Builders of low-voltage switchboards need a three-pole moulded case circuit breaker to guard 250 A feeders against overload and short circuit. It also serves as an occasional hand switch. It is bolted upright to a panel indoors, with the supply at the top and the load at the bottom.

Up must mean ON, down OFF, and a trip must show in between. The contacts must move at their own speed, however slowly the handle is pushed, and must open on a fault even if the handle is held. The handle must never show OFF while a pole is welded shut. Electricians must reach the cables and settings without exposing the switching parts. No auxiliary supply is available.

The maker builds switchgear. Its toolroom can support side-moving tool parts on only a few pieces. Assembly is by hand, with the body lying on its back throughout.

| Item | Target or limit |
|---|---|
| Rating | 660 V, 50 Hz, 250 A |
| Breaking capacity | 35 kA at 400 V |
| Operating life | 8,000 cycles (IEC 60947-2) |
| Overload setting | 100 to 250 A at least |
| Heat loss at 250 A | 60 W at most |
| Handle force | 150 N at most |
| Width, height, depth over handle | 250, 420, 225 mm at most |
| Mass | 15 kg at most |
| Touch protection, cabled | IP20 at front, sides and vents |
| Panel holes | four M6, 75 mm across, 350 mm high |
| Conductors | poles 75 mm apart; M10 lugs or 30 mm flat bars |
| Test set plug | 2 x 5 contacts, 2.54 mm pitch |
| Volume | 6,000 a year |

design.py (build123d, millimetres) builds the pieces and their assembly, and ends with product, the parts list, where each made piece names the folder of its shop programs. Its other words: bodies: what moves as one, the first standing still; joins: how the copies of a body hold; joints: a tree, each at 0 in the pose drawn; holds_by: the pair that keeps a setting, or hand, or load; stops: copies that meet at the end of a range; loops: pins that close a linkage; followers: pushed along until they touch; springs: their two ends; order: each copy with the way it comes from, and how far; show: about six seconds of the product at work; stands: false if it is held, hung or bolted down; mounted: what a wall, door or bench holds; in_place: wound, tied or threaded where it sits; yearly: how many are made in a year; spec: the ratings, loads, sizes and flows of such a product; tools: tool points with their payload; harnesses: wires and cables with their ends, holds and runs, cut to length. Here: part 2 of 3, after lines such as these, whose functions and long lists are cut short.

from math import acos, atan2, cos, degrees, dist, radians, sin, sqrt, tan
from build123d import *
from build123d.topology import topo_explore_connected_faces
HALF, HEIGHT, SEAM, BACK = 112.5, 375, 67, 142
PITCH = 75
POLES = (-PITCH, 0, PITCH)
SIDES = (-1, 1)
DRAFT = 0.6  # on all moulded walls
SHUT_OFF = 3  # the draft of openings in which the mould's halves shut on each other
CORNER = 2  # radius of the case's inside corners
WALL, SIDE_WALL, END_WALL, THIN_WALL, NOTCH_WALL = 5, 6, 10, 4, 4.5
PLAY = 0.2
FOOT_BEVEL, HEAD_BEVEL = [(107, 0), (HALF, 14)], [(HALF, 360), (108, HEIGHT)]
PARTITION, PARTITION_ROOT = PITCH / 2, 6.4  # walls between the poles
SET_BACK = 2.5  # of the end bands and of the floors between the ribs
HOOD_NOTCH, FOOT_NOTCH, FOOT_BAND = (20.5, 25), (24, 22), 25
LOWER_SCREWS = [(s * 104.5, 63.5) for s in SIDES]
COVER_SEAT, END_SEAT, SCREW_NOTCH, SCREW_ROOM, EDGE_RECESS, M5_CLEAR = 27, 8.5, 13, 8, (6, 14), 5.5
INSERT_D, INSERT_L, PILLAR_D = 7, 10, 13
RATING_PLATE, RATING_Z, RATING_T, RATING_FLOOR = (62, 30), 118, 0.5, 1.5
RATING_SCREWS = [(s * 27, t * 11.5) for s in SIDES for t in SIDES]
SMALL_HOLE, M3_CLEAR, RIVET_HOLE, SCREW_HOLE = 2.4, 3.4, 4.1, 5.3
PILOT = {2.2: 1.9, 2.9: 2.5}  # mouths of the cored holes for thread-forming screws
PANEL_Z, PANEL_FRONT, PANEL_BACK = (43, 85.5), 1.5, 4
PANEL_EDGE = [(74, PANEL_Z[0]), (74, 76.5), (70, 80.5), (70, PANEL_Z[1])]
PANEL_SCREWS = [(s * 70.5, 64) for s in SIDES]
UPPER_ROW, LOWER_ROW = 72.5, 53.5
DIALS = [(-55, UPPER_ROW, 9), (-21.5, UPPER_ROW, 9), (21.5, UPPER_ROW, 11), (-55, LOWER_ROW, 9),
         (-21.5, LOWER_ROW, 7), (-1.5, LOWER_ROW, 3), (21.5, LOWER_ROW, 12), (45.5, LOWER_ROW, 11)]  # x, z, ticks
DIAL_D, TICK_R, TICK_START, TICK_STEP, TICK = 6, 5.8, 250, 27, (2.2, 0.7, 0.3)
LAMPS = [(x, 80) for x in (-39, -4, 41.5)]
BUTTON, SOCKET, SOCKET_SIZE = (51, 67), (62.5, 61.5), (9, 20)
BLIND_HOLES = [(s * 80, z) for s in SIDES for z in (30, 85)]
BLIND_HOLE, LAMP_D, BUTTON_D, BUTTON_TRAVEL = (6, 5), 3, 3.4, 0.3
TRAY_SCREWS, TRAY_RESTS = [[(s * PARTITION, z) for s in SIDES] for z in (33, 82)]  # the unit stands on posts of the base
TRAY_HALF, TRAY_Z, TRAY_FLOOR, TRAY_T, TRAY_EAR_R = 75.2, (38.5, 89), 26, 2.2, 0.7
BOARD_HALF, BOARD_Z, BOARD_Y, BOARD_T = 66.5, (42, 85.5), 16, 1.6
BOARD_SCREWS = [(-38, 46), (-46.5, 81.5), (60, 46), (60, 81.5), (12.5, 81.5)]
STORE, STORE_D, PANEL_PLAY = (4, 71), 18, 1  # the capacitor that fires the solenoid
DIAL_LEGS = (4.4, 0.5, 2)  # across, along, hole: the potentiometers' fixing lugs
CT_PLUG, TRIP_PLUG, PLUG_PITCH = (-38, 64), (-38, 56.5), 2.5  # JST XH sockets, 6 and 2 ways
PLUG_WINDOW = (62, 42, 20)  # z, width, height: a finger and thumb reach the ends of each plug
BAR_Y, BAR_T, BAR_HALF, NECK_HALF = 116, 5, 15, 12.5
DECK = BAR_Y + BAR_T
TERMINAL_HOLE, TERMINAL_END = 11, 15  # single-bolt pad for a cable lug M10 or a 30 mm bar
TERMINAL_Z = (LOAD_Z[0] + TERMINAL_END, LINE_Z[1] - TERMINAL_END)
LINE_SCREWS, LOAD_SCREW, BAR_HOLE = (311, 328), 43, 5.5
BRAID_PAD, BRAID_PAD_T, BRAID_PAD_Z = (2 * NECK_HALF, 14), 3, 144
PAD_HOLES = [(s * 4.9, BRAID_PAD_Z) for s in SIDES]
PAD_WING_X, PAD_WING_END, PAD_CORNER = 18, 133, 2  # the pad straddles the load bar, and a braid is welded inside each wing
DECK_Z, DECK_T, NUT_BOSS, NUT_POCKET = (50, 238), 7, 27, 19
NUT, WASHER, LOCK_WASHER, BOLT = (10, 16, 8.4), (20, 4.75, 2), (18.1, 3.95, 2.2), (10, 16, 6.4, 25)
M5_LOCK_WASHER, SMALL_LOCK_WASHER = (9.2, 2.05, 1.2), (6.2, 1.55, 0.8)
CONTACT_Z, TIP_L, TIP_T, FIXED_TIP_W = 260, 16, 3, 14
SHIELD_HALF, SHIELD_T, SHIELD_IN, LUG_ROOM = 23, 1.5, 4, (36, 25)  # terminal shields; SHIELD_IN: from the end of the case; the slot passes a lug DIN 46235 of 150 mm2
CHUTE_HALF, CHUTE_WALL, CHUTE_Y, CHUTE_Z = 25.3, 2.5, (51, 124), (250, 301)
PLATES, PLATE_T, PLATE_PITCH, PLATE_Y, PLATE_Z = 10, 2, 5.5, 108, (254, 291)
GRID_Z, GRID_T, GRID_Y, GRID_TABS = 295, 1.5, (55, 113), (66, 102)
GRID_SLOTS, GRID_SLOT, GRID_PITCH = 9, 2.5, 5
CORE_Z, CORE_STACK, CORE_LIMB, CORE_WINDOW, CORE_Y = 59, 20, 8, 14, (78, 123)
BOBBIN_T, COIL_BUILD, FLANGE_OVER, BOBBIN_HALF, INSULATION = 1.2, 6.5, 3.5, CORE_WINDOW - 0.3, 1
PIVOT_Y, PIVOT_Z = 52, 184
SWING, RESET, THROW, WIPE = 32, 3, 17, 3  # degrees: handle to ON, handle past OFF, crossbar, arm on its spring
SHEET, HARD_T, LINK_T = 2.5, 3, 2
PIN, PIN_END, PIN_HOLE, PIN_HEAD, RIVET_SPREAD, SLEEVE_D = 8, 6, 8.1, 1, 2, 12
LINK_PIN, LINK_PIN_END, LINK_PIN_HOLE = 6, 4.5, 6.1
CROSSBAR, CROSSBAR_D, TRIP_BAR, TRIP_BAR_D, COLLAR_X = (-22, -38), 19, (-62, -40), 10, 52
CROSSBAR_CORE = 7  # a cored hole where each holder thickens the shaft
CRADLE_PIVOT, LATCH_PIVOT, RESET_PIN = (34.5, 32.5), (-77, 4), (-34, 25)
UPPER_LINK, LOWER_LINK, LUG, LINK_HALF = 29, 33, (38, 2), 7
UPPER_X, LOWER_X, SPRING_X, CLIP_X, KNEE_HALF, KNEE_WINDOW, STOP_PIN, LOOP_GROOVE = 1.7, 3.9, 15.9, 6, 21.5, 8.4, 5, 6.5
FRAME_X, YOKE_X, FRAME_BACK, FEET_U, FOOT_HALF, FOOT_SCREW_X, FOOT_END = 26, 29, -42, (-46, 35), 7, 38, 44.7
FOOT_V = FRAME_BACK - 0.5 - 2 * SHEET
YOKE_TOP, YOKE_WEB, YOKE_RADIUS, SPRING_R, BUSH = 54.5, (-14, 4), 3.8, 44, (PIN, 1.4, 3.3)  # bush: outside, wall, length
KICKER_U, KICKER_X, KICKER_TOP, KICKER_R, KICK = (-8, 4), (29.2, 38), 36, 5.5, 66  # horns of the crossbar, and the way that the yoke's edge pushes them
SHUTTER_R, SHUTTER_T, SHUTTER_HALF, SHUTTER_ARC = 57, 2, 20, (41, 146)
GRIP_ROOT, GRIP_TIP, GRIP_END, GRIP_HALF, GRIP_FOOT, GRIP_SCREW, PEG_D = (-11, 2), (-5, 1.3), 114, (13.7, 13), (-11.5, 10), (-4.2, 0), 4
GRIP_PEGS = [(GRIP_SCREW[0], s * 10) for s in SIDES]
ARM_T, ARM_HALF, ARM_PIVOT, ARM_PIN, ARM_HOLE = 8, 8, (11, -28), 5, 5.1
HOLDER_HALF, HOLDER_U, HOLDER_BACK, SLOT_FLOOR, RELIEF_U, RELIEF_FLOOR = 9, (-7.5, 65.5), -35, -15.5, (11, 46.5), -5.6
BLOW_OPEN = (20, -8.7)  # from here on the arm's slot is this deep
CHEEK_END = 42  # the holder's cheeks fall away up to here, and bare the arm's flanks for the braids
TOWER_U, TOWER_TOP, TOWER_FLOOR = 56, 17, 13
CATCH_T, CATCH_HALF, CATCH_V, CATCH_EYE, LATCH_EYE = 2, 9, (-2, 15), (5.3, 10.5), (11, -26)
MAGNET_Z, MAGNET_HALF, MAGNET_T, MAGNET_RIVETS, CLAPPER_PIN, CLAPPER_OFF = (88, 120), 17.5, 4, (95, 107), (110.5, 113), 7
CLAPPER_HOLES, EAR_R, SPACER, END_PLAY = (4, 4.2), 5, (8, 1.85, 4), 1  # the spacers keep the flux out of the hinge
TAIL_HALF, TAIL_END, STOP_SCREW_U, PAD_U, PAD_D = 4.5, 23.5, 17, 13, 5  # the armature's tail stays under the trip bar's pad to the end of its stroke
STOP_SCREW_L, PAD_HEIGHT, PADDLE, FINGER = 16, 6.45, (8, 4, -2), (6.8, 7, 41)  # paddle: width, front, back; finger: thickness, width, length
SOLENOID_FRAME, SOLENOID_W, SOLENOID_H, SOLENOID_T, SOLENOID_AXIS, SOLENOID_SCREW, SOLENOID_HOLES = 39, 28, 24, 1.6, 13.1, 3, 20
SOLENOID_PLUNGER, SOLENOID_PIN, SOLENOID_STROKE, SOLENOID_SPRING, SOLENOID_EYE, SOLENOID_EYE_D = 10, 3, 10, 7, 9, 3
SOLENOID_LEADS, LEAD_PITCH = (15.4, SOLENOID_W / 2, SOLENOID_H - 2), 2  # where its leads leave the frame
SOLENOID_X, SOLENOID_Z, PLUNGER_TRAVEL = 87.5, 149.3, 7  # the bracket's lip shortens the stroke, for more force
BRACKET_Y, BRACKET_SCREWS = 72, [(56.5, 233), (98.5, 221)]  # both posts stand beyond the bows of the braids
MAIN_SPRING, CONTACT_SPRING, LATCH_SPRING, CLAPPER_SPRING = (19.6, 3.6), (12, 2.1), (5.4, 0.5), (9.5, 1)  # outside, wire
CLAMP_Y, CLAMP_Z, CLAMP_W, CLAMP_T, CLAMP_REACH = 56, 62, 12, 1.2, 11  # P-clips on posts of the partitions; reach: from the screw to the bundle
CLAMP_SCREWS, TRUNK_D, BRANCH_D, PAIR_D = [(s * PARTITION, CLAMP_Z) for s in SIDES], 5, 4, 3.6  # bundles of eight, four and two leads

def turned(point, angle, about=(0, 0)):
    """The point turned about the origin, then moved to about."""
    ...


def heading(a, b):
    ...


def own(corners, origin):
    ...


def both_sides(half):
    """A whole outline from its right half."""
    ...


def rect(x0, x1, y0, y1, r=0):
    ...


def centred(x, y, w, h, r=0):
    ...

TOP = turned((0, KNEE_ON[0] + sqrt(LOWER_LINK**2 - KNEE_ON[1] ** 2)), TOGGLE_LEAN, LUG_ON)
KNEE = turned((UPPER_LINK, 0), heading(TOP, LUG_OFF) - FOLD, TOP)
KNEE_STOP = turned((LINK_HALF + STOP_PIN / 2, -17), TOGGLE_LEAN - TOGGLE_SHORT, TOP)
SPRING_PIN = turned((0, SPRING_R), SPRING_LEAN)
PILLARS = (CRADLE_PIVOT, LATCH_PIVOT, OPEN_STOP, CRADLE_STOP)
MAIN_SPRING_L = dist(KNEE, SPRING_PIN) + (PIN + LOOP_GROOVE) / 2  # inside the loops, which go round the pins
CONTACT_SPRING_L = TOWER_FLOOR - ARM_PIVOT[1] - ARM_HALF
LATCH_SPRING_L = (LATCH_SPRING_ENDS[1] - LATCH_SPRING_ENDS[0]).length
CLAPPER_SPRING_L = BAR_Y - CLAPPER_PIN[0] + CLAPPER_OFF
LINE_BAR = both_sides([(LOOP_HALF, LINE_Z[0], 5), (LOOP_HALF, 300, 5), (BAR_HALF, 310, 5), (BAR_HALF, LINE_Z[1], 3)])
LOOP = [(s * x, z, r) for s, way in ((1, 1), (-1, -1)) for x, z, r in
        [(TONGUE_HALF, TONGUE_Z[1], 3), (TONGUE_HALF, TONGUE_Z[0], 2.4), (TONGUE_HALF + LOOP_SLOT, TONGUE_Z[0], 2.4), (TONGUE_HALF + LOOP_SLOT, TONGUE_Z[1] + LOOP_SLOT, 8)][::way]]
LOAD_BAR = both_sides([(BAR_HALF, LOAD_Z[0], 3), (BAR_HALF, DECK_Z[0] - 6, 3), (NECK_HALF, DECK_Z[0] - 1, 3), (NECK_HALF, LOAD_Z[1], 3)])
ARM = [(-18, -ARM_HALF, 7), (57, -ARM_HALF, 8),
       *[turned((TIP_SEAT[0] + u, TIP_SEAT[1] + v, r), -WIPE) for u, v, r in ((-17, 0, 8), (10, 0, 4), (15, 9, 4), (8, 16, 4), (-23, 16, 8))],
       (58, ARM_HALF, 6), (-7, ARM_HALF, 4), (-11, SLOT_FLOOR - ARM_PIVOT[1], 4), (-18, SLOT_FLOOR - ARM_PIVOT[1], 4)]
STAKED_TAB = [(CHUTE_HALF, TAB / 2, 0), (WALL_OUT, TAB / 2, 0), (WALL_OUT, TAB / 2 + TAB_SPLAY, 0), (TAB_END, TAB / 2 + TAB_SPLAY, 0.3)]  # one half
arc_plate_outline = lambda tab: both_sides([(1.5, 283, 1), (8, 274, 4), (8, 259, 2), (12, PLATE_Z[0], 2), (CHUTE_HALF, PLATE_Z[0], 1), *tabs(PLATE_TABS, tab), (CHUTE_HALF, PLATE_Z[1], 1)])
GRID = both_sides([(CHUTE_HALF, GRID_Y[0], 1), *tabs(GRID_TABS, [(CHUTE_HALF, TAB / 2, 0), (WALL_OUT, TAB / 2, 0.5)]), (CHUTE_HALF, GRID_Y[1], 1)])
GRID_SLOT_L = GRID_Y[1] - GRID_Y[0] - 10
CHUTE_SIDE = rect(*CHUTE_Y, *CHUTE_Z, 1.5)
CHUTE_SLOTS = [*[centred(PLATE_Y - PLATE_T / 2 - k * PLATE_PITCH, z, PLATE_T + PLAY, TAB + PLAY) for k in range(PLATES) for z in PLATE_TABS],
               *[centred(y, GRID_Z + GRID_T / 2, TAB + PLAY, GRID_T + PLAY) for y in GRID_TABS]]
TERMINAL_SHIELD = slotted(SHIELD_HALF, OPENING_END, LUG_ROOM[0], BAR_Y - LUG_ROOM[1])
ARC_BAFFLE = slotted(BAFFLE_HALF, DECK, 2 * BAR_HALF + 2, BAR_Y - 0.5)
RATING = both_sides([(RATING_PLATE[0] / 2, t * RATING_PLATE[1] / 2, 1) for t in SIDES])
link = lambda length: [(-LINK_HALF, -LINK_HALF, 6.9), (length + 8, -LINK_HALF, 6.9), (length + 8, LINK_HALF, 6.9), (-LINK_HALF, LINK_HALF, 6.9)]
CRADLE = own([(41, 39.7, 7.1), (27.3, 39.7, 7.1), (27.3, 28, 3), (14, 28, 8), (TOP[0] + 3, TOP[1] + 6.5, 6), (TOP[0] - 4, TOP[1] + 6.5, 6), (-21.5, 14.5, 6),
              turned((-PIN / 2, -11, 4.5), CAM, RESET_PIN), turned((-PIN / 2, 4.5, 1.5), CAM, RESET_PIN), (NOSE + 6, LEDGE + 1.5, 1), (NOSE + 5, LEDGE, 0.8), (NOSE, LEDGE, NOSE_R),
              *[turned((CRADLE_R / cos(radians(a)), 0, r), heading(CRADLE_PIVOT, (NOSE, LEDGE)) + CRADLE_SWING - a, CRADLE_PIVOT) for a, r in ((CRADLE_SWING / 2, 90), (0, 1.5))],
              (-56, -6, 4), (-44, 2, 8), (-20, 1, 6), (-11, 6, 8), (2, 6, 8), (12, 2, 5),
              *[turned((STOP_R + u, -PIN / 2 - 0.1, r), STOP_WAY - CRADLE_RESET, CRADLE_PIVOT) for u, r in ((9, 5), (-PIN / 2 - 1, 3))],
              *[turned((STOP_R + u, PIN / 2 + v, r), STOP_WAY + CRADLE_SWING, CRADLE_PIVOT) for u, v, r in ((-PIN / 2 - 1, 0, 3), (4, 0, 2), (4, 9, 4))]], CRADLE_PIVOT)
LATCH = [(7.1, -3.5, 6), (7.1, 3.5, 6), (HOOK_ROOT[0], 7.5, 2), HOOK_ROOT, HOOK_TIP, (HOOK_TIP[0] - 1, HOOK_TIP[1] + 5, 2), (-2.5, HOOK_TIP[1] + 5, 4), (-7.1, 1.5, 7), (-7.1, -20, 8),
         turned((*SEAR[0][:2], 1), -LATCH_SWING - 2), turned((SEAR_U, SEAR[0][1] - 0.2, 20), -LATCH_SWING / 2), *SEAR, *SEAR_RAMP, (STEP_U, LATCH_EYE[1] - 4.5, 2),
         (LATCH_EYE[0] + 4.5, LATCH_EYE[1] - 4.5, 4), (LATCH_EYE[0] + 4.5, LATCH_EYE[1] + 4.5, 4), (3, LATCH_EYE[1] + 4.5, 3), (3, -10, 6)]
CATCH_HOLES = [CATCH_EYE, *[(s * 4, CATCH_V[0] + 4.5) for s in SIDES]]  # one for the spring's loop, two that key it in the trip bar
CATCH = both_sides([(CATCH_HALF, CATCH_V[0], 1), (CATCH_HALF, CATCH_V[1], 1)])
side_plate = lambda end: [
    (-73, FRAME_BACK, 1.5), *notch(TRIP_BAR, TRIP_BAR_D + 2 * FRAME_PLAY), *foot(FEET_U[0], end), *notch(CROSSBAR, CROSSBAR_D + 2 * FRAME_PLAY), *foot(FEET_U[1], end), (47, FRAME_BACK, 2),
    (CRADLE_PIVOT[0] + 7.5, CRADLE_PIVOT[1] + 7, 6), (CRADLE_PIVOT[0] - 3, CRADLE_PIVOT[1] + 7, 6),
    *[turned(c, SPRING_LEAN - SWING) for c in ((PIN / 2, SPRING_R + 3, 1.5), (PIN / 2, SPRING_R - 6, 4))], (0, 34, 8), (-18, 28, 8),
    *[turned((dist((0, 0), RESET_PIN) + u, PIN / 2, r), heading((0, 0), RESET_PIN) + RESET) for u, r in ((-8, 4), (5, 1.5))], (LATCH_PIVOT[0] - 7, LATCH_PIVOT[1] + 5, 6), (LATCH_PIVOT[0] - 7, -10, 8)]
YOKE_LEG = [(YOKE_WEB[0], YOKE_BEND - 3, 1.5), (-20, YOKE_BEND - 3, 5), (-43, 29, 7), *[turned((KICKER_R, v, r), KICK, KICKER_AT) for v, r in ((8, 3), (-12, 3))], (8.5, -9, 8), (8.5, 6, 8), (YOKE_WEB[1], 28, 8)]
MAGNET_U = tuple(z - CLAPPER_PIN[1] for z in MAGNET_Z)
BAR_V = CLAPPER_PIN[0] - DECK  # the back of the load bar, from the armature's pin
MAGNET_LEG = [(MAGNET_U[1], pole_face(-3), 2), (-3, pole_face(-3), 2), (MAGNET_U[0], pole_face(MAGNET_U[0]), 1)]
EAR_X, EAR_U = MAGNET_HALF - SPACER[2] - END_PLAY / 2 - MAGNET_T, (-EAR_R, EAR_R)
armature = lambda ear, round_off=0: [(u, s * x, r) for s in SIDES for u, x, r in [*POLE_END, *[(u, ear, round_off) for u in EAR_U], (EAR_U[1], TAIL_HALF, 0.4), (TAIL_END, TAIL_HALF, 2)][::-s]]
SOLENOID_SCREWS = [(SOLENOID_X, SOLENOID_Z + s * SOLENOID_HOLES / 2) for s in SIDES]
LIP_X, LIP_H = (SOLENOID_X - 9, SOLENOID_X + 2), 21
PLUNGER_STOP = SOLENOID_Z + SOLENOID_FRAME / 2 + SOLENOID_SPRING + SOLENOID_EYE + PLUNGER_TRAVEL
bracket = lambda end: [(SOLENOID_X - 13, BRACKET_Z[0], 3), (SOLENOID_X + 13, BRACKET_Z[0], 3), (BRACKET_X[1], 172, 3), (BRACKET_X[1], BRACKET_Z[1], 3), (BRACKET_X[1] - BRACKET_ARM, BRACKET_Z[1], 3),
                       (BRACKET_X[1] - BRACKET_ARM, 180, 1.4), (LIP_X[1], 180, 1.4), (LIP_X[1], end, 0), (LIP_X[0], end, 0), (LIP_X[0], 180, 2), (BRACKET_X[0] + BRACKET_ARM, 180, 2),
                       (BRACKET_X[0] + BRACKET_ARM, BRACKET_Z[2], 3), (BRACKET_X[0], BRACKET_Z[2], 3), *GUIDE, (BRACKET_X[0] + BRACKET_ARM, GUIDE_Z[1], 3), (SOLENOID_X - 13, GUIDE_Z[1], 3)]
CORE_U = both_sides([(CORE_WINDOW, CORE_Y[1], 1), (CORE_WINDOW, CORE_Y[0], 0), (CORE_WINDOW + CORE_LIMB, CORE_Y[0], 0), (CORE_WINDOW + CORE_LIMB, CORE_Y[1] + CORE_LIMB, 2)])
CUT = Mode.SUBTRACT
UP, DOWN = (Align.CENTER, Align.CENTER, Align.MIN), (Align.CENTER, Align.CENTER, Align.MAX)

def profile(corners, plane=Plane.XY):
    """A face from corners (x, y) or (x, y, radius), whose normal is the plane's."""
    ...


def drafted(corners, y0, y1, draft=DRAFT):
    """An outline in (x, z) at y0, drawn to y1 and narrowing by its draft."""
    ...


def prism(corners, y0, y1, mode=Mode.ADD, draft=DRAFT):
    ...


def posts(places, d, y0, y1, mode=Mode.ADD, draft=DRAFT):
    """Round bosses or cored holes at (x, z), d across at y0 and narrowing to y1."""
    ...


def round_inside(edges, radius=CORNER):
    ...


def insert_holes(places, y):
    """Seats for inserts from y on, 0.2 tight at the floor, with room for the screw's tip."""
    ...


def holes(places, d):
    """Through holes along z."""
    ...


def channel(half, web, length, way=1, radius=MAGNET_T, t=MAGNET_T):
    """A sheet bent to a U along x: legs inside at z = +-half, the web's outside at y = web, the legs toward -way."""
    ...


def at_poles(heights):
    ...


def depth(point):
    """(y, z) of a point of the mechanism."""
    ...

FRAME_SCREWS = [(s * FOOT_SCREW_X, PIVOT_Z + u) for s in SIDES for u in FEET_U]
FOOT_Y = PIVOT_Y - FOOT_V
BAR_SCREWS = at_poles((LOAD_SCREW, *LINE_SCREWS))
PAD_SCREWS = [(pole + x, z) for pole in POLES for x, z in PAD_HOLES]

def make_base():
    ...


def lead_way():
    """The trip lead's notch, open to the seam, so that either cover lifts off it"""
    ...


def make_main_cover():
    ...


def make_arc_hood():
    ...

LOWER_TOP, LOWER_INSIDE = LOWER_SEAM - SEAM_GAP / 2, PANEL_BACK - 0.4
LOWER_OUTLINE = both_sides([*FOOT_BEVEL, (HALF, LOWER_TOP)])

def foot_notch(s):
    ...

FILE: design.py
def make_lower_cover():
    with BuildPart() as cover:
        prism(LOWER_OUTLINE, SEAM, 0)
        prism(rect(-HALF, HALF, -1, FOOT_BAND), 0, SET_BACK, CUT, 0)
        outside = cover.edges()
        prism(both_sides([(FOOT_BEVEL[0][0] - THIN_WALL, WALL), (HALF - SIDE_WALL, FOOT_BEVEL[1][1]), (HALF - SIDE_WALL, LOWER_TOP - THIN_WALL)]), SEAM, LOWER_INSIDE, CUT)
        prism(both_sides([(FOOT_BEVEL[0][0] - 2, 2), (HALF - 2, FOOT_BAND + THIN_WALL)]), LOWER_INSIDE, SET_BACK + THIN_WALL)  # behind the foot band
        inward, half = EDGE_RECESS[0], EDGE_RECESS[1] / 2
        for s, (x, z) in zip(SIDES, LOWER_SCREWS):
            prism(rect(s * PARTITION - FOOT_NOTCH[0] / 2 - NOTCH_WALL, s * PARTITION + FOOT_NOTCH[0] / 2 + NOTCH_WALL, 2, FOOT_NOTCH[1] + NOTCH_WALL), SET_BACK + 3, SEAM)
            prism(rect(x - s * (inward + THIN_WALL), s * (HALF - 2), z - half - THIN_WALL, z + half + THIN_WALL), LOWER_INSIDE, END_SEAT + THIN_WALL)
            prism(rect(x - s * PILLAR_D / 2, s * (HALF - 2), z - PILLAR_D / 2, z + PILLAR_D / 2), LOWER_INSIDE, SEAM)
        round_inside(cover.edges() - outside, LOWER_INSIDE / 2)
        for s, (x, z) in zip(SIDES, LOWER_SCREWS):
            prism(foot_notch(s), SET_BACK, SEAM, CUT)
            prism(rect(x - s * inward, s * (HALF + inward), z - half, z + half, 4), 0, END_SEAT, CUT)
        posts(LOWER_SCREWS, M5_CLEAR + 1.3, SEAM, END_SEAT, CUT)
        add(lead_way(), mode=CUT)
        prism(both_sides([(x + 0.5, z + 0.5 * (1 if z > PANEL_Z[0] else -1)) for x, z in PANEL_EDGE]), 0, PANEL_BACK, CUT)
        posts(BLIND_HOLES, BLIND_HOLE[0] + 3, LOWER_INSIDE, BLIND_HOLE[1] + 3)
        posts(BLIND_HOLES, BLIND_HOLE[0], 0, BLIND_HOLE[1], CUT)
    return cover.part


def make_rating_plate():
    with BuildPart() as plate:
        extrude(profile(RATING), RATING_T)
        holes(RATING_SCREWS, SMALL_HOLE)
    return plate.part


def make_terminal_shield():
    """Slides in over the connected cable."""
    with BuildPart() as shield:
        extrude(profile(TERMINAL_SHIELD), SHIELD_T)
    return shield.part


def make_arc_baffle():
    """Turns the arc gas away from the line terminal, into the hood"""
    with BuildPart() as baffle:
        extrude(profile(ARC_BAFFLE), SHIELD_T)
    return baffle.part


# ---- Setting unit
def make_setting_panel():
    with BuildPart() as panel:
        prism(both_sides(PANEL_EDGE), PANEL_BACK, PANEL_FRONT)
        with BuildSketch(Plane.XZ.offset(-PANEL_FRONT)):
            for x, z, ticks in DIALS:
                with Locations((x, z)), PolarLocations(TICK_R, ticks, TICK_START, -TICK_STEP * ticks):
                    Rectangle(*TICK[:2])
        extrude(amount=-TICK[2], mode=CUT)
        for places, d in ((DIALS, DIAL_D + PANEL_PLAY), (LAMPS, LAMP_D + PANEL_PLAY), ([BUTTON], BUTTON_D + PANEL_PLAY), (PANEL_SCREWS, SMALL_HOLE)):
            posts(places, d, PANEL_FRONT, PANEL_BACK, CUT, 0)
        prism(centred(*SOCKET, SOCKET_SIZE[0] + PANEL_PLAY, SOCKET_SIZE[1] + PANEL_PLAY, 0.3), PANEL_FRONT, PANEL_BACK, CUT, 0)
    return panel.part


def make_unit_tray():
    with BuildPart() as tray:
        prism(rect(-TRAY_HALF, TRAY_HALF, *TRAY_Z, 3), TRAY_FLOOR, PANEL_BACK)
        prism(rect(2 - TRAY_HALF, TRAY_HALF - 2, TRAY_Z[0] + 2, TRAY_Z[1] - 2, 1.5), PANEL_BACK, TRAY_FLOOR, CUT)
        ear, low = TRAY_SCREWS[1]
        prism(both_sides([(ear + 7, low - 5.5, 3), (ear + 12, TRAY_Z[0], 2), (TRAY_HALF, TRAY_Z[0], 3), (TRAY_HALF, TRAY_Z[1], 3)]), TRAY_FLOOR, TRAY_FLOOR + TRAY_T)
        posts(BOARD_SCREWS, 6.4, TRAY_FLOOR, BOARD_Y + BOARD_T)
        posts(PANEL_SCREWS, 6.2, TRAY_FLOOR, PANEL_BACK)
        round_inside(tray.edges().filter_by_position(Axis.Z, TRAY_Z[0] + 1, TRAY_Z[1]), CORNER / 2)
        root = [(TRAY_FLOOR - TRAY_T, TRAY_Z[0] + 0.1), (TRAY_FLOOR, TRAY_Z[0], TRAY_EAR_R), (TRAY_FLOOR, TRAY_Z[0] - TRAY_T), (TRAY_FLOOR + 1, TRAY_Z[0] + 1)]
        extrude(profile(root, Plane.YZ), ear + 11, both=True)  # the ear's root is rounded up to the screw heads
        posts(BOARD_SCREWS, PILOT[2.9], BOARD_Y + BOARD_T, TRAY_FLOOR + 0.5, CUT)
        posts(PANEL_SCREWS, PILOT[2.2], PANEL_BACK, PANEL_BACK + 8, CUT)
        posts(PANEL_SCREWS, 3.2, TRAY_FLOOR + TRAY_T, PANEL_BACK + 10, CUT)
        posts(TRAY_SCREWS, SCREW_HOLE, TRAY_FLOOR, TRAY_FLOOR + TRAY_T, CUT, 0)
        prism(centred(CT_PLUG[0], *PLUG_WINDOW, 4), TRAY_FLOOR, TRAY_FLOOR + TRAY_T, CUT)  # for the plugs
        posts([STORE], STORE_D + PANEL_PLAY, TRAY_FLOOR, TRAY_FLOOR + TRAY_T, CUT)
    return tray.part


def make_circuit_board():
    with BuildPart() as board:
        extrude(profile(rect(-BOARD_HALF, BOARD_HALF, *BOARD_Z)), BOARD_T)
        holes(BOARD_SCREWS, 3.2)
        holes([(x + s * DIAL_LEGS[0], z + DIAL_LEGS[1] * (-1 if z == UPPER_ROW else 1)) for x, z, _ in DIALS for s in SIDES], DIAL_LEGS[2])
    return board.part


# ---- Current path and arc chute
def make_line_bar():
    with BuildPart() as bar:
        extrude(profile(LINE_BAR), BAR_T)
        extrude(profile(LOOP), BAR_T, mode=CUT)  # the current turns back into the tongue, and its field drives the arc into the chute
        holes([(0, TERMINAL_Z[1])], TERMINAL_HOLE)
        holes([(0, z) for z in LINE_SCREWS], BAR_HOLE)
    return bar.part


def make_load_bar():
    with BuildPart() as bar:
        extrude(profile(LOAD_BAR), BAR_T)
        holes([(0, TERMINAL_Z[0])], TERMINAL_HOLE)
        holes([(0, LOAD_SCREW)], BAR_HOLE)
        holes(PAD_HOLES, SCREW_HOLE)
        holes([(0, z) for z in MAGNET_RIVETS], RIVET_HOLE)
    return bar.part


def make_braid_pad():
    """The braids of an arm are welded to its wings; it is screwed to the load bar once the crossbar is in."""
    t, end = BRAID_PAD_T, BAR_Y - PAD_WING_END
    section = both_sides([(PAD_WING_X, 0, t), (PAD_WING_X, end), (PAD_WING_X + t, end), (PAD_WING_X + t, t, 2 * t)])
    with BuildPart() as pad:
        extrude(profile(section, Plane.XZ.offset(-BRAID_PAD_Z)), BRAID_PAD[1], both=True)
        extrude(profile(centred(BRAID_PAD_Z, 0, BRAID_PAD[1], -2 * end, PAD_CORNER), Plane.YZ), HALF, both=True, mode=Mode.INTERSECT)
        holes(PAD_HOLES, SCREW_HOLE)
    return pad.part


def make_moving_arm():
    with BuildPart() as arm:
        extrude(profile(ARM), ARM_T)
        holes([(0, 0)], ARM_HOLE)
    return arm.part


def make_fixed_tip(width=FIXED_TIP_W):
    with BuildPart() as tip:
        extrude(profile(centred(0, 0, TIP_L, width, 1)), TIP_T)
        chamfer(tip.faces().sort_by(Axis.Z)[-1].edges(), 0.4)
    return tip.part


def make_moving_tip():
    return make_fixed_tip(ARM_T)


def make_arc_plate(tab=STAKED_TAB):
    with BuildPart() as plate:
        extrude(profile(arc_plate_outline(tab)), PLATE_T)
    return plate.part


def make_flame_grid():
    """It insulates, so that the arc cannot strike again behind the plates."""
    with BuildPart() as grid:
        with BuildSketch():
            add(profile(GRID))
            with Locations((0, sum(GRID_Y) / 2)), GridLocations(GRID_PITCH, 0, GRID_SLOTS, 1):
                SlotOverall(GRID_SLOT_L, GRID_SLOT, rotation=90, mode=CUT)
        extrude(amount=GRID_T)
    return grid.part


def make_chute_wall():
    with BuildPart() as wall:
        with BuildSketch():
            add(profile(CHUTE_SIDE))
            add([profile(slot) for slot in CHUTE_SLOTS], mode=CUT)
        extrude(amount=CHUTE_WALL)
    return wall.part


# ---- Releases
def make_transformer_core():
    with BuildPart() as core:
        extrude(profile(CORE_U), CORE_STACK)
    return core.part


def make_transformer_yoke():
    with BuildPart() as yoke:
        Box(2 * (CORE_WINDOW + CORE_LIMB), CORE_LIMB, CORE_STACK)
    return yoke.part


BOBBIN_BORE = (CORE_STACK + 0.4, CORE_LIMB + 0.4)


def round_core(build, r):
    """An outline that lies build outside the bobbin's bore."""
    return centred(0, 0, BOBBIN_BORE[0] + 2 * build, BOBBIN_BORE[1] + 2 * build, r)


def make_bobbin():
    with BuildPart() as bobbin:
        extrude(profile(round_core(BOBBIN_T + COIL_BUILD + FLANGE_OVER, 4)), BOBBIN_HALF, both=True)
        for s in SIDES:  # room for the winding
            prism(centred(0, 0, 4 * CORE_STACK, 2 * (BOBBIN_HALF - BOBBIN_T)), 0, s * CORE_STACK, CUT, -DRAFT)
        extrude(profile(round_core(BOBBIN_T + 0.2, 1.2)), BOBBIN_HALF, both=True)
        round_inside(bobbin.edges(), BOBBIN_T / 2)
        extrude(profile(round_core(0.3, 0.7), Plane.XY.offset(-BOBBIN_HALF)), 2 * BOBBIN_HALF, taper=DRAFT, mode=CUT)
    return bobbin.part


def make_transformer_coil():
    with BuildPart() as coil:
        extrude(profile(round_core(BOBBIN_T + 0.2 + COIL_BUILD, 1.2 + COIL_BUILD)), BOBBIN_HALF - BOBBIN_T, both=True)
        extrude(profile(round_core(BOBBIN_T + 0.2, 1.2)), BOBBIN_HALF, both=True, mode=CUT)
        fillet([edge for face in coil.faces().filter_by(Axis.Z) for edge in face.inner_wires().edges()], BOBBIN_T / 2)
    return coil.part


def make_magnet_yoke():
    with BuildPart() as yoke:
        channel(MAGNET_HALF, BAR_V - MAGNET_T, 40, -1)
        extrude(profile([*MAGNET_LEG, *[(u, BAR_V - MAGNET_T, 0) for u in MAGNET_U]]), HALF, both=True, mode=Mode.INTERSECT)
        holes([(0, 0)], CLAPPER_HOLES[0])
        posts([(z - CLAPPER_PIN[1], 0) for z in MAGNET_RIVETS], RIVET_HOLE, BAR_V, BAR_V - MAGNET_T, CUT, 0)
    return yoke.part


def make_armature():
    back, front = CLAPPER_OFF, CLAPPER_OFF + MAGNET_T
    with BuildPart() as clapper:
        channel(EAR_X, front, 40)
        extrude(profile(rect(*EAR_U, -EAR_R, 20, EAR_R - 0.1)), HALF, both=True, mode=Mode.INTERSECT)
        prism(armature(EAR_X - MAGNET_T), back, front, draft=0)
        holes([(0, 0)], CLAPPER_HOLES[1])
        posts([(MAGNET_RIVETS[0] - CLAPPER_PIN[1], 0)], RIVET_HOLE, back, front, CUT, 0)
        posts([(STOP_SCREW_U, 0)], 3, back, front, CUT, 0)  # M3
    return clapper.part


def make_solenoid_bracket():
    with BuildPart() as plate:
        extrude(profile(bracket(PLUNGER_STOP - 8)), SHEET)
        lip = [(PLUNGER_STOP - 8, 0, 0), (PLUNGER_STOP + SHEET, 0, 2 * SHEET), (PLUNGER_STOP + SHEET, LIP_H, 0), (PLUNGER_STOP, LIP_H, 0), (PLUNGER_STOP, SHEET, SHEET), (PLUNGER_STOP - 8, SHEET, 0)]
        extrude(profile(lip, Plane.YZ.offset(LIP_X[0])), LIP_X[1] - LIP_X[0])
        holes(BRACKET_SCREWS, SCREW_HOLE)
        holes(SOLENOID_SCREWS, M3_CLEAR)
    return plate.part


def shaft(d, collar, end):
    """A moulded shaft along z with a flash collar outside each wall."""
    half = [(COLLAR_X, d / 2), (COLLAR_X + 0.3, collar / 2), (COLLAR_X + 2.7, collar / 2), (COLLAR_X + 3, d / 2), (end, d / 2), (end + 0.3, 0)]
    revolve(profile([(r, z) for z, r in both_sides(half)], Plane.XZ), Axis.Z)


CATCH_AT = Plane(origin=(0, CATCH_T / 2, 0), x_dir=(0, 0, 1), z_dir=(0, -1, 0)).location


def make_trip_bar():
    with BuildPart() as bar:
        shaft(TRIP_BAR_D, TRIP_BAR_D + 3, SOLENOID_X + 5)
        for x in POLES:  # paddles for the armatures
            for face in PADDLE[1:]:
                prism(rect(0, PAD_U + 3, x - PADDLE[0] / 2, x + PADDLE[0] / 2), 0, face)
            posts([(PAD_U, x)], PAD_D, 0, -PAD_HEIGHT)
        prism(centred(0, SOLENOID_X, *FINGER[:2]), 0, FINGER[2])  # finger for the solenoid
        add(CATCH_AT * make_catch(), mode=CUT)  # the catch is moulded in
    return bar.part


def make_catch():
    with BuildPart() as catch:
        extrude(profile(CATCH), CATCH_T)
        holes(CATCH_HOLES, SMALL_HOLE)
    return catch.part


# ---- Mechanism
def relief(x):
    return drafted(rect(*RELIEF_U, x - HOLDER_HALF - 2, x + HOLDER_HALF + 2), 0, RELIEF_FLOOR, SHUT_OFF)


def make_crossbar(drilled=True):
    with BuildPart() as bar:
        shaft(CROSSBAR_D, CROSSBAR_D + 4, PITCH + CROSSBAR_CORE)
        for x in POLES:
            prism(rect(HOLDER_U[0] - 0.3, HOLDER_U[1], x - HOLDER_HALF, x + HOLDER_HALF), 0, HOLDER_BACK)
            prism(rect(RELIEF_U[1], HOLDER_U[1], x - HOLDER_HALF, x + HOLDER_HALF), 0, TOWER_TOP)
            add(relief(x), mode=CUT)
            for start, floor in ((HOLDER_U[0] - 2, SLOT_FLOOR), BLOW_OPEN):
                prism(rect(start, HOLDER_U[1] + 2, x - ARM_T / 2 - 0.5, x + ARM_T / 2 + 0.5), HOLDER_BACK, floor, CUT)
            posts([(TOWER_U, x)], CONTACT_SPRING[0] + 1.2, HOLDER_BACK, TOWER_FLOOR, CUT)
            posts([(0, x)], CROSSBAR_CORE, SLOT_FLOOR, 0, CUT)
        cheeks = [(BLOW_OPEN[0], HOLDER_BACK), (CHEEK_END, SLOT_FLOOR, 10), (HOLDER_U[1] + 1, SLOT_FLOOR), (HOLDER_U[1] + 1, HOLDER_BACK)]
        extrude(profile(cheeks), HALF, both=True, mode=CUT)
        prism(rect(LUG[0] - 11, RELIEF_U[1] + 1, 0.15 - LOWER_X, LOWER_X - 0.15), RELIEF_FLOOR, LUG[1] + 8.5)  # lug for the links
        for s in SIDES:  # the yoke levers the contacts open by these horns, and cannot reach OFF while a pole is welded
            prism(rect(*KICKER_U, *[s * x for x in KICKER_X]), 0, KICKER_TOP)
        fillet(bar.edges().group_by(Axis.Y)[-1].filter_by(Axis.Z), KICKER_R)
        if drilled:
            holes([ARM_PIVOT], ARM_HOLE)
            holes([LUG], LINK_PIN_HOLE)
    return bar.part


def make_side_plate(s):
    x = FRAME_X
    section = [(60, x, 0), (FOOT_V, x, 2 * SHEET), (FOOT_V, FOOT_END, 0), (FOOT_V + SHEET, FOOT_END, 0), (FOOT_V + SHEET, x + SHEET, SHEET), (60, x + SHEET, 0)]
    with BuildPart() as plate:
        extrude(profile([(v, s * z, r) for v, z, r in section], Plane.YZ), 90, both=True)
        extrude(profile(side_plate(FOOT_V)), HALF, both=True, mode=Mode.INTERSECT)
        holes(PILLARS, PIN_END)
        holes([(0, 0)], 5)  # M5
        if s > 0:
            holes([KNEE], KNEE_WINDOW)  # the knee pin goes in through here
        posts([(u, s * FOOT_SCREW_X) for u in FEET_U], SCREW_HOLE, FOOT_V, FOOT_V + SHEET, CUT, 0)
    return plate.part


def make_left_side_plate():
    return make_side_plate(-1)


def make_right_side_plate():
    return make_side_plate(1)

def make_yoke():
    with BuildPart() as yoke:
        channel(YOKE_X, YOKE_TOP, 70, radius=YOKE_RADIUS, t=SHEET)
        extrude(profile([*YOKE_LEG, (YOKE_WEB[1], YOKE_TOP, 0), (YOKE_WEB[0], YOKE_TOP, 0)]), HALF, both=True, mode=Mode.INTERSECT)
        holes([(0, 0)], PIN_HOLE)
        holes([SPRING_PIN, RESET_PIN], PIN_END)
        with Locations(SPRING_PIN, RESET_PIN):  # the pins go in from the right
            Cylinder(PIN / 2, HALF, align=UP, mode=CUT)
        for places, d in (([GRIP_SCREW], SCREW_HOLE), (GRIP_PEGS, RIVET_HOLE)):
            posts(places, d, YOKE_TOP, YOKE_TOP - SHEET, CUT, 0)
    return yoke.part


def make_cradle():
    with BuildPart() as cradle:
        extrude(profile(CRADLE), HARD_T)
        holes([(0, 0)], PIN_HOLE)
        holes(own([TOP], CRADLE_PIVOT), LINK_PIN_HOLE)
        holes(own([KNEE_STOP], CRADLE_PIVOT), STOP_PIN)
    return cradle.part


def make_latch():
    with BuildPart() as latch:
        extrude(profile(LATCH), HARD_T)
        holes([(0, 0)], PIN_HOLE)
        holes([LATCH_EYE], HARD_T)
    return latch.part


def make_link(length):
    with BuildPart() as strap:
        extrude(profile(link(length)), LINK_T)
        holes([(0, 0)], LINK_PIN_END)
        holes([(length, 0)], PIN_HOLE)
    return strap.part


def make_upper_link():
    return make_link(UPPER_LINK)


def make_lower_link():
    return make_link(LOWER_LINK)


def make_shoulder_pin(half, d=LINK_PIN, end=LINK_PIN_END, t=LINK_T):
    """Each end passes through a sheet and is riveted over."""
    with BuildPart() as pin:
        Cylinder(d / 2, 2 * (half + t + PIN_HEAD))
        with Locations((0, 0, half + t / 2), (0, 0, -half - t / 2)):
            Cylinder(d / 2, t, mode=CUT)
            Cylinder(end / 2, t)
    return pin.part


def make_pillar():
    return make_shoulder_pin(FRAME_X, PIN, PIN_END, SHEET)


def make_upper_pin():
    return make_shoulder_pin(UPPER_X)


def make_lower_pin():
    return make_shoulder_pin(LOWER_X)


# Lengths from the riveted head: (diameter, length)
YOKE_PIN = [(PIN_END, SHEET), (PIN, 2 * YOKE_X + SHEET), (10.5, 1.4)]
ARMATURE_PIN = [(CLAPPER_HOLES[0], 2 * (MAGNET_HALF + MAGNET_T)), (6.5, 1.4)]


def make_stud(lengths):
    """Its thin end is riveted over; the head so made lies under z = 0."""
    with BuildPart() as stud:
        Cylinder((lengths[0][0] + RIVET_SPREAD) / 2, PIN_HEAD, align=DOWN)
        for d, length in lengths:
            with Locations((0, 0, stud.part.bounding_box().max.Z)):
                Cylinder(d / 2, length, align=UP)
    return stud.part


def make_yoke_pin():
    return make_stud(YOKE_PIN)


def make_armature_pin():
    return make_stud(ARMATURE_PIN)


CLIP, ARM_CLIP = (9.3, 0.7, 7), (9, 0.7, 4)  # a crescent ring, low enough for the main spring, and a DIN 6799 clip: outside, thickness, groove
KNEE_GROOVES, KNEE_CHAMFER = [(CLIP[2], 0.8, CLIP_X + 0.4), (LOOP_GROOVE, 3.8, SPRING_X)], 0.5  # diameter, width, place: for the clips and the spring hooks


def make_knee_pin():
    with BuildPart() as pin:
        Cylinder(PIN / 2, 2 * KNEE_HALF)
        chamfer(pin.edges().filter_by(GeomType.CIRCLE), KNEE_CHAMFER)
        for d, w, x in KNEE_GROOVES:
            with Locations((0, 0, x), (0, 0, -x)):
                Cylinder(PIN / 2, w, mode=CUT)
                Cylinder(d / 2, w)
    return pin.part


def tube(outside, wall, length):
    with BuildPart() as part:
        Cylinder(outside / 2, length, align=UP)
        Cylinder(outside / 2 - wall, length, align=UP, mode=CUT)
    return part.part


SLEEVE_L, SLEEVE_WALL = FRAME_X - HARD_T / 2 - 0.3, 1.9


def make_sleeve():
    return tube(SLEEVE_D, SLEEVE_WALL, SLEEVE_L)


def make_yoke_bush():
    return tube(*BUSH)


def make_main_spring():
    return tube(*MAIN_SPRING, MAIN_SPRING_L)


def make_contact_spring():
    return tube(*CONTACT_SPRING, CONTACT_SPRING_L)


def make_latch_spring():
    return tube(*LATCH_SPRING, LATCH_SPRING_L)


def make_armature_spring():
    return tube(*CLAPPER_SPRING, CLAPPER_SPRING_L)


def make_handle():
    with BuildPart() as handle:
        prism(rect(*GRIP_FOOT, 1 - SHUTTER_HALF, SHUTTER_HALF - 1, 2), YOKE_TOP, SHUTTER_R + 1, draft=1)
        Cylinder(SHUTTER_R, 2 * SHUTTER_HALF, mode=Mode.INTERSECT)
        loft([profile(rect(*u, -half, half, 1), Plane.XZ.offset(-v)) for u, half, v in ((GRIP_ROOT, GRIP_HALF[0], YOKE_TOP + 1), (GRIP_TIP, GRIP_HALF[1], GRIP_END))], ruled=True)
        chamfer(handle.faces().sort_by(Axis.Y)[-1].edges(), 0.6)
        prism(centred(sum(GRIP_TIP) / 2, 0, 1, 2 * GRIP_HALF[1] - 4), GRIP_END, GRIP_END - 0.5, CUT, 0)
        posts(GRIP_PEGS, PEG_D, YOKE_TOP, YOKE_TOP - SHEET + 0.3)
        insert_holes([GRIP_SCREW], YOKE_TOP)
    return handle.part


def make_shutter():
    outer = SHUTTER_R + SHUTTER_T
    with BuildPart() as shutter:
        with BuildSketch():
            Circle(outer)
            Circle(SHUTTER_R, mode=CUT)
            ends = [turned((SHUTTER_R + SHUTTER_T / 2, 0), a) for a in SHUTTER_ARC]
            add(profile([(outer, ends[0][1]), (outer, outer), (-outer, outer), (-outer, ends[1][1]), (0, ends[1][1]), (0, ends[0][1])]), mode=Mode.INTERSECT)
        extrude(amount=SHUTTER_HALF, both=True)
        prism(rect(GRIP_ROOT[0], GRIP_ROOT[1] + 0.1, -GRIP_HALF[0] - 0.1, GRIP_HALF[0] + 0.1, 1), YOKE_TOP, outer + 1, CUT, 0)
    return shutter.part


# ---- Bought parts
def make_screw(d, length, head, high):
    """Pan head with a cross recess."""
    with BuildPart() as screw:
        Cylinder(head / 2, high, align=UP)
        fillet(screw.edges().sort_by(Axis.Z)[-1], 0.55 * high)
        with Locations((0, 0, high)):
            for angle in (0, 90):
                Box(0.5 * head, 0.12 * head, 0.5 * high, rotation=(0, 0, angle), align=DOWN, mode=CUT)
        Cylinder(d / 2, length, align=DOWN)
    return screw.part


def make_cap_screw(length):
    """ISO 4762 M5."""
    with BuildPart() as screw:
        Cylinder(4.25, 5, align=UP)
        with BuildSketch(Plane.XY.offset(5)):
            RegularPolygon(2, 6, major_radius=False)
        extrude(amount=-2.75, mode=CUT)
        Cylinder(2.5, length, align=DOWN)
    return screw.part


def make_hexagon(d, flats, high, shank=0):
    """A nut, or with a shank a bolt."""
    with BuildPart() as part:
        with BuildSketch():
            RegularPolygon(flats / 2, 6, major_radius=False)
        extrude(amount=high)
        Cylinder(d / 2, shank, align=DOWN) if shank else holes([(0, 0)], d)
    return part.part


def make_bar_sleeve():
    """Insulates the load bar inside its transformer."""
    with BuildPart() as sleeve:
        for grow, mode in ((INSULATION, Mode.ADD), (0, CUT)):
            section = rect(-NECK_HALF - grow, NECK_HALF + grow, BAR_Y - grow, DECK + grow, grow)
            extrude(profile(section, Plane.XY.offset(DECK_Z[0] + PLAY)), MAGNET_Z[0] - DECK_Z[0] - 2 * PLAY, mode=mode)
    return sleeve.part


def make_rivet(d, grip):
    with BuildPart() as rivet:
        with Locations((0, 0, 0), Location((0, 0, -grip), (180, 0, 0))):
            Cone(0.875 * d, 0.4 * d, 0.6 * d, align=UP)
        Cylinder(d / 2, grip, align=DOWN)
    return rivet.part


def make_rod(d, length):
    with BuildPart() as rod:
        Cylinder(d / 2, length, align=UP)
        chamfer(rod.edges().filter_by(GeomType.CIRCLE), d / 10)
    return rod.part


def make_set_screw(d, length):
    with BuildPart() as screw:
        Cylinder(d / 2, length, align=DOWN)
        chamfer(screw.edges().sort_by(Axis.Z)[0], 0.12 * d)
    return screw.part


def make_clip(outside, thickness, groove):
    with BuildPart() as clip:
        with BuildSketch():
            Circle(outside / 2)
            Circle(groove / 2, mode=CUT)
            Rectangle(outside, 0.84 * groove, align=(Align.MIN, Align.CENTER), mode=CUT)
        extrude(amount=thickness)
    return clip.part


def make_cable_clip(bore):
    """A closed P-clip, its screw at the origin and the bundle along x."""
    r = bore / 2 + CLAMP_T
    with BuildPart() as clip:
        extrude(profile(both_sides([(CLAMP_W / 2, -CLAMP_REACH), (CLAMP_W / 2, CLAMP_W / 2, 5)])), 2 * CLAMP_T)
        with Locations(Location((0, -CLAMP_REACH, r), (0, 90, 0))):
            Cylinder(r, CLAMP_W)
            Cylinder(bore / 2, CLAMP_W, mode=CUT)
        holes([(0, 0)], SCREW_HOLE)
    return clip.part


def make_arm_pin():
    with BuildPart() as pin:
        Cylinder(4, 1.5, align=DOWN)
        Cylinder(ARM_PIN / 2, 2 * HOLDER_HALF + 3, align=UP)
        with Locations((0, 0, 2 * HOLDER_HALF)):
            Cylinder(ARM_PIN / 2, ARM_CLIP[1] + 0.05, align=UP, mode=CUT)
            Cylinder(ARM_CLIP[2] / 2, ARM_CLIP[1] + 0.05, align=UP)
    return pin.part


def make_solenoid_frame():
    with BuildPart() as frame:
        Box(SOLENOID_FRAME, SOLENOID_W, SOLENOID_T, align=(Align.CENTER, Align.CENTER, Align.MIN))
        for x, side in ((-SOLENOID_FRAME / 2, Align.MIN), (SOLENOID_FRAME / 2, Align.MAX)):
            with Locations((x, 0, 0)):
                Box(SOLENOID_T, SOLENOID_W, SOLENOID_H, align=(side, Align.CENTER, Align.MIN))
        with Locations((-SOLENOID_HOLES / 2, 0, 0), (SOLENOID_HOLES / 2, 0, 0)):
            Cylinder(SOLENOID_SCREW / 2, 3 * SOLENOID_T, mode=Mode.SUBTRACT)
        with Locations(Location((-SOLENOID_FRAME / 2, 0, SOLENOID_AXIS), (0, 90, 0))):
            Cylinder(SOLENOID_PLUNGER / 2, 0.3 * SOLENOID_FRAME, align=(Align.CENTER, Align.CENTER, Align.MIN))  # fixed core, which the plunger meets
            Cylinder(SOLENOID_PIN / 2 + 0.1, SOLENOID_FRAME, mode=Mode.SUBTRACT)
        with Locations(Location((SOLENOID_FRAME / 2, 0, SOLENOID_AXIS), (0, 90, 0))):
            Cylinder(SOLENOID_PLUNGER / 2 + 0.1, 4 * SOLENOID_T, mode=Mode.SUBTRACT)
    return frame.part


def make_solenoid_coil():
    inside, across = SOLENOID_FRAME - 2 * SOLENOID_T, 2 * (SOLENOID_H - SOLENOID_AXIS)
    with BuildPart() as coil:
        with Locations(Location((0, 0, SOLENOID_AXIS), (0, 90, 0))):
            Cylinder(across / 2 - 0.4, inside)
            with Locations((0, 0, 0.5 - inside / 2), (0, 0, inside / 2 - 0.5)):
                Box(across, SOLENOID_W - 0.5, 1)  # the bobbin's ends
            Cylinder(SOLENOID_PLUNGER / 2 + 0.1, inside, mode=Mode.SUBTRACT)
        with Locations(*[Pos(SOLENOID_LEADS) * Location((s * LEAD_PITCH / 2, 0, 0), (90, 0, 0)) for s in SIDES]):
            Cylinder(0.6, 0.2 * SOLENOID_W, align=(Align.CENTER, Align.CENTER, Align.MIN))  # stubs of the leads
    return coil.part


def make_solenoid_plunger():
    clip = SOLENOID_FRAME / 2 + SOLENOID_SPRING
    with BuildPart() as plunger:
        with Locations(Location((-0.2 * SOLENOID_FRAME, 0, SOLENOID_AXIS), (0, 90, 0))):
            Cylinder(SOLENOID_PLUNGER / 2, 0.2 * SOLENOID_FRAME + clip + SOLENOID_EYE, align=(Align.CENTER, Align.CENTER, Align.MIN))
            Cylinder(SOLENOID_PIN / 2, 0.3 * SOLENOID_FRAME + SOLENOID_STROKE + 1, align=(Align.CENTER, Align.CENTER, Align.MAX))  # push pin
        with Locations(Location((clip, 0, SOLENOID_AXIS), (0, 90, 0))):
            Cylinder(SOLENOID_PLUNGER / 2 + 1.6, 0.6, align=(Align.CENTER, Align.CENTER, Align.MIN))  # clip that holds the spring
        with Locations((clip + SOLENOID_EYE, 0, SOLENOID_AXIS)):
            Box(SOLENOID_EYE - 1, 0.3 * SOLENOID_PLUNGER, SOLENOID_PLUNGER, align=(Align.MAX, Align.CENTER, Align.CENTER), mode=Mode.SUBTRACT)  # slot for the link
        with Locations(Location((clip + SOLENOID_EYE / 2 + 0.3, 0, SOLENOID_AXIS), (90, 0, 0))):
            Cylinder(SOLENOID_EYE_D / 2, SOLENOID_PLUNGER, mode=Mode.SUBTRACT)
    return plunger.part


PANEL_RISE = BOARD_Y - PANEL_FRONT


def make_switch_body(w, h, high, bore):
    with BuildPart() as body:
        Box(w, h, high, align=UP)
        with Locations((0, 0, 1)):
            Cylinder(bore / 2 + 0.05, high, align=UP, mode=CUT)
    return body.part


def make_dial():
    with BuildPart() as dial:
        with Locations((0, 0, 1)):
            Cylinder(DIAL_D / 2, PANEL_RISE - 0.5, align=UP)
        with Locations((0, 0, PANEL_RISE + 0.5)):
            Box(DIAL_D - 1, 1, 1.2, rotation=(0, 0, 45), align=DOWN, mode=CUT)
    return dial.part


def make_lamp():
    with BuildPart() as lamp:
        Cylinder(LAMP_D / 2, PANEL_RISE + 1, align=UP)
        fillet(lamp.edges().sort_by(Axis.Z)[-1], 1.4)
        Cylinder(2.2, PANEL_RISE - 4, align=UP)
    return lamp.part


def make_socket():
    with BuildPart() as socket:
        Box(SOCKET_SIZE[0] - 2, SOCKET_SIZE[1] - 2, 4, align=UP)
        with Locations((0, 0, 4)):
            Box(*SOCKET_SIZE, PANEL_RISE - 3.5, align=UP)
        with Locations((0, 0, PANEL_RISE + 0.5)), GridLocations(2.54, 2.54, 2, 5):
            Box(1, 1, 6, align=DOWN, mode=CUT)
    return socket.part


# ---- Places
MECHANISM = Plane(origin=(0, PIVOT_Y, PIVOT_Z), x_dir=(0, 0, 1), z_dir=(1, 0, 0)).location
ALONG_U, ALONG_V = Rot(0, 90, 0), Rot(-90, 0, 0)


def placed(point=(0, 0), x=0, angle=0):
    """In the plane of the mechanism."""
    return MECHANISM * Location((*point[:2], x), (0, 0, angle))


def facing(x, y, z):
    """With its own z toward the front."""
    return Location((x, y, z), (90, 0, 0))


def world(point, x=0):
    return [x, *depth(point)]


def pair(inner, t=LINK_T):
    """Where two like sheets start along x, their inner faces at +-inner."""
    return (-inner - t, inner)


SPRING_LINE = heading(KNEE, SPRING_PIN)
SPRING_ENDS = (turned((-LOOP_GROOVE / 2, 0), SPRING_LINE, KNEE), turned((PIN / 2, 0), SPRING_LINE, SPRING_PIN))
CONTACT_SPRING_ENDS = [turned((TOWER_U, v), THROW, CROSSBAR) for v in (TOWER_FLOOR - CONTACT_SPRING_L, TOWER_FLOOR)]
COIL_AT = (CORE_Y[0] - CORE_LIMB / 2, CORE_Z + CORE_STACK / 2)
SOLENOID_AT = facing(SOLENOID_X, BRACKET_Y - SHEET, SOLENOID_Z) * Rot(0, 0, 90)
TERMINALS = at_poles(TERMINAL_Z)
BAR_SEATS, PAD_SEATS, FRAME_SEATS, BRACKET_SEATS = [[facing(x, y, z) for x, z in places] for places, y in
                                                    ((BAR_SCREWS, BAR_Y), (PAD_SCREWS, BAR_Y - BRAID_PAD_T), (FRAME_SCREWS, FOOT_Y - SHEET), (BRACKET_SCREWS, BRACKET_Y - SHEET))]
TRUNK_SEAT, BRANCH_SEAT = [facing(x, CLAMP_Y, z) * Rot(0, 0, angle) for (x, z), angle in zip(CLAMP_SCREWS, (-90, 0))]
ON_WASHER = Pos(0, 0, M5_LOCK_WASHER[2])
PIVOTS = [placed(x=s * (FRAME_X + SHEET)) * Rot(90 - 90 * s, 0, 0) for s in SIDES]

if __name__ == "__main__":
    line_bar, load_bar, arm, fixed_tip, moving_tip = make_line_bar(), make_load_bar(), make_moving_arm(), make_fixed_tip(), make_moving_tip()
    arc_plate, chute_wall, grid, shield = make_arc_plate(), make_chute_wall(), make_flame_grid(), make_terminal_shield()
    core, core_yoke, bobbin, coil = make_transformer_core(), make_transformer_yoke(), make_bobbin(), make_transformer_coil()
    magnet, clapper, clapper_spring, contact_spring = make_magnet_yoke(), make_armature(), make_armature_spring(), make_contact_spring()
    upper_link, lower_link, pillar, yoke_pin, bush, sleeve, main_spring = make_upper_link(), make_lower_link(), make_pillar(), make_yoke_pin(), make_yoke_bush(), make_sleeve(), make_main_spring()
    m5x6, m5x12, m5x50, m5x70 = [make_screw(5, length, 9.5, 3.7) for length in (6, 12, 50, 70)]
    cap12, cap16, cap20 = [make_cap_screw(length) for length in (12, 16, 20)]
    m3x5, st29, st22 = make_screw(3, 5, 5.6, 2.4), make_screw(2.9, 9.5, 5.5, 2.4), make_screw(2.2, 6.5, 4.2, 1.8)
    bolt, nut, washer, lock_washer, insert = make_hexagon(*BOLT), make_hexagon(*NUT), tube(*WASHER), tube(*LOCK_WASHER), tube(INSERT_D, 1, INSERT_L)
    rivet, spring_seat, clapper_pin, spacer, bar_sleeve = make_rivet(4, BAR_T + MAGNET_T), make_rivet(4, MAGNET_T), make_armature_pin(), tube(*SPACER), make_bar_sleeve()
    stop_screw, arm_pin, arm_clip, clip = make_set_screw(3, STOP_SCREW_L), make_arm_pin(), make_clip(*ARM_CLIP), make_clip(*CLIP)
    baffle, braid_pad, m5_washer, small_washer = make_arc_baffle(), make_braid_pad(), tube(*M5_LOCK_WASHER), tube(*SMALL_LOCK_WASHER)
    long_st22 = make_screw(2.2, 9.5, 4.2, 1.8)
    adjuster, dial, lamp, lock_nut = make_switch_body(9.8, 11, 6.8, DIAL_D), make_dial(), make_lamp(), make_hexagon(3, 5.5, 2.4)
    assembly = Compound(children=[
        Location() * make_base(),  # Base-1
        Location() * make_main_cover(),  # Main cover-1
        Location() * make_arc_hood(),  # Arc hood-1
        Location() * make_lower_cover(),  # Lower cover-1
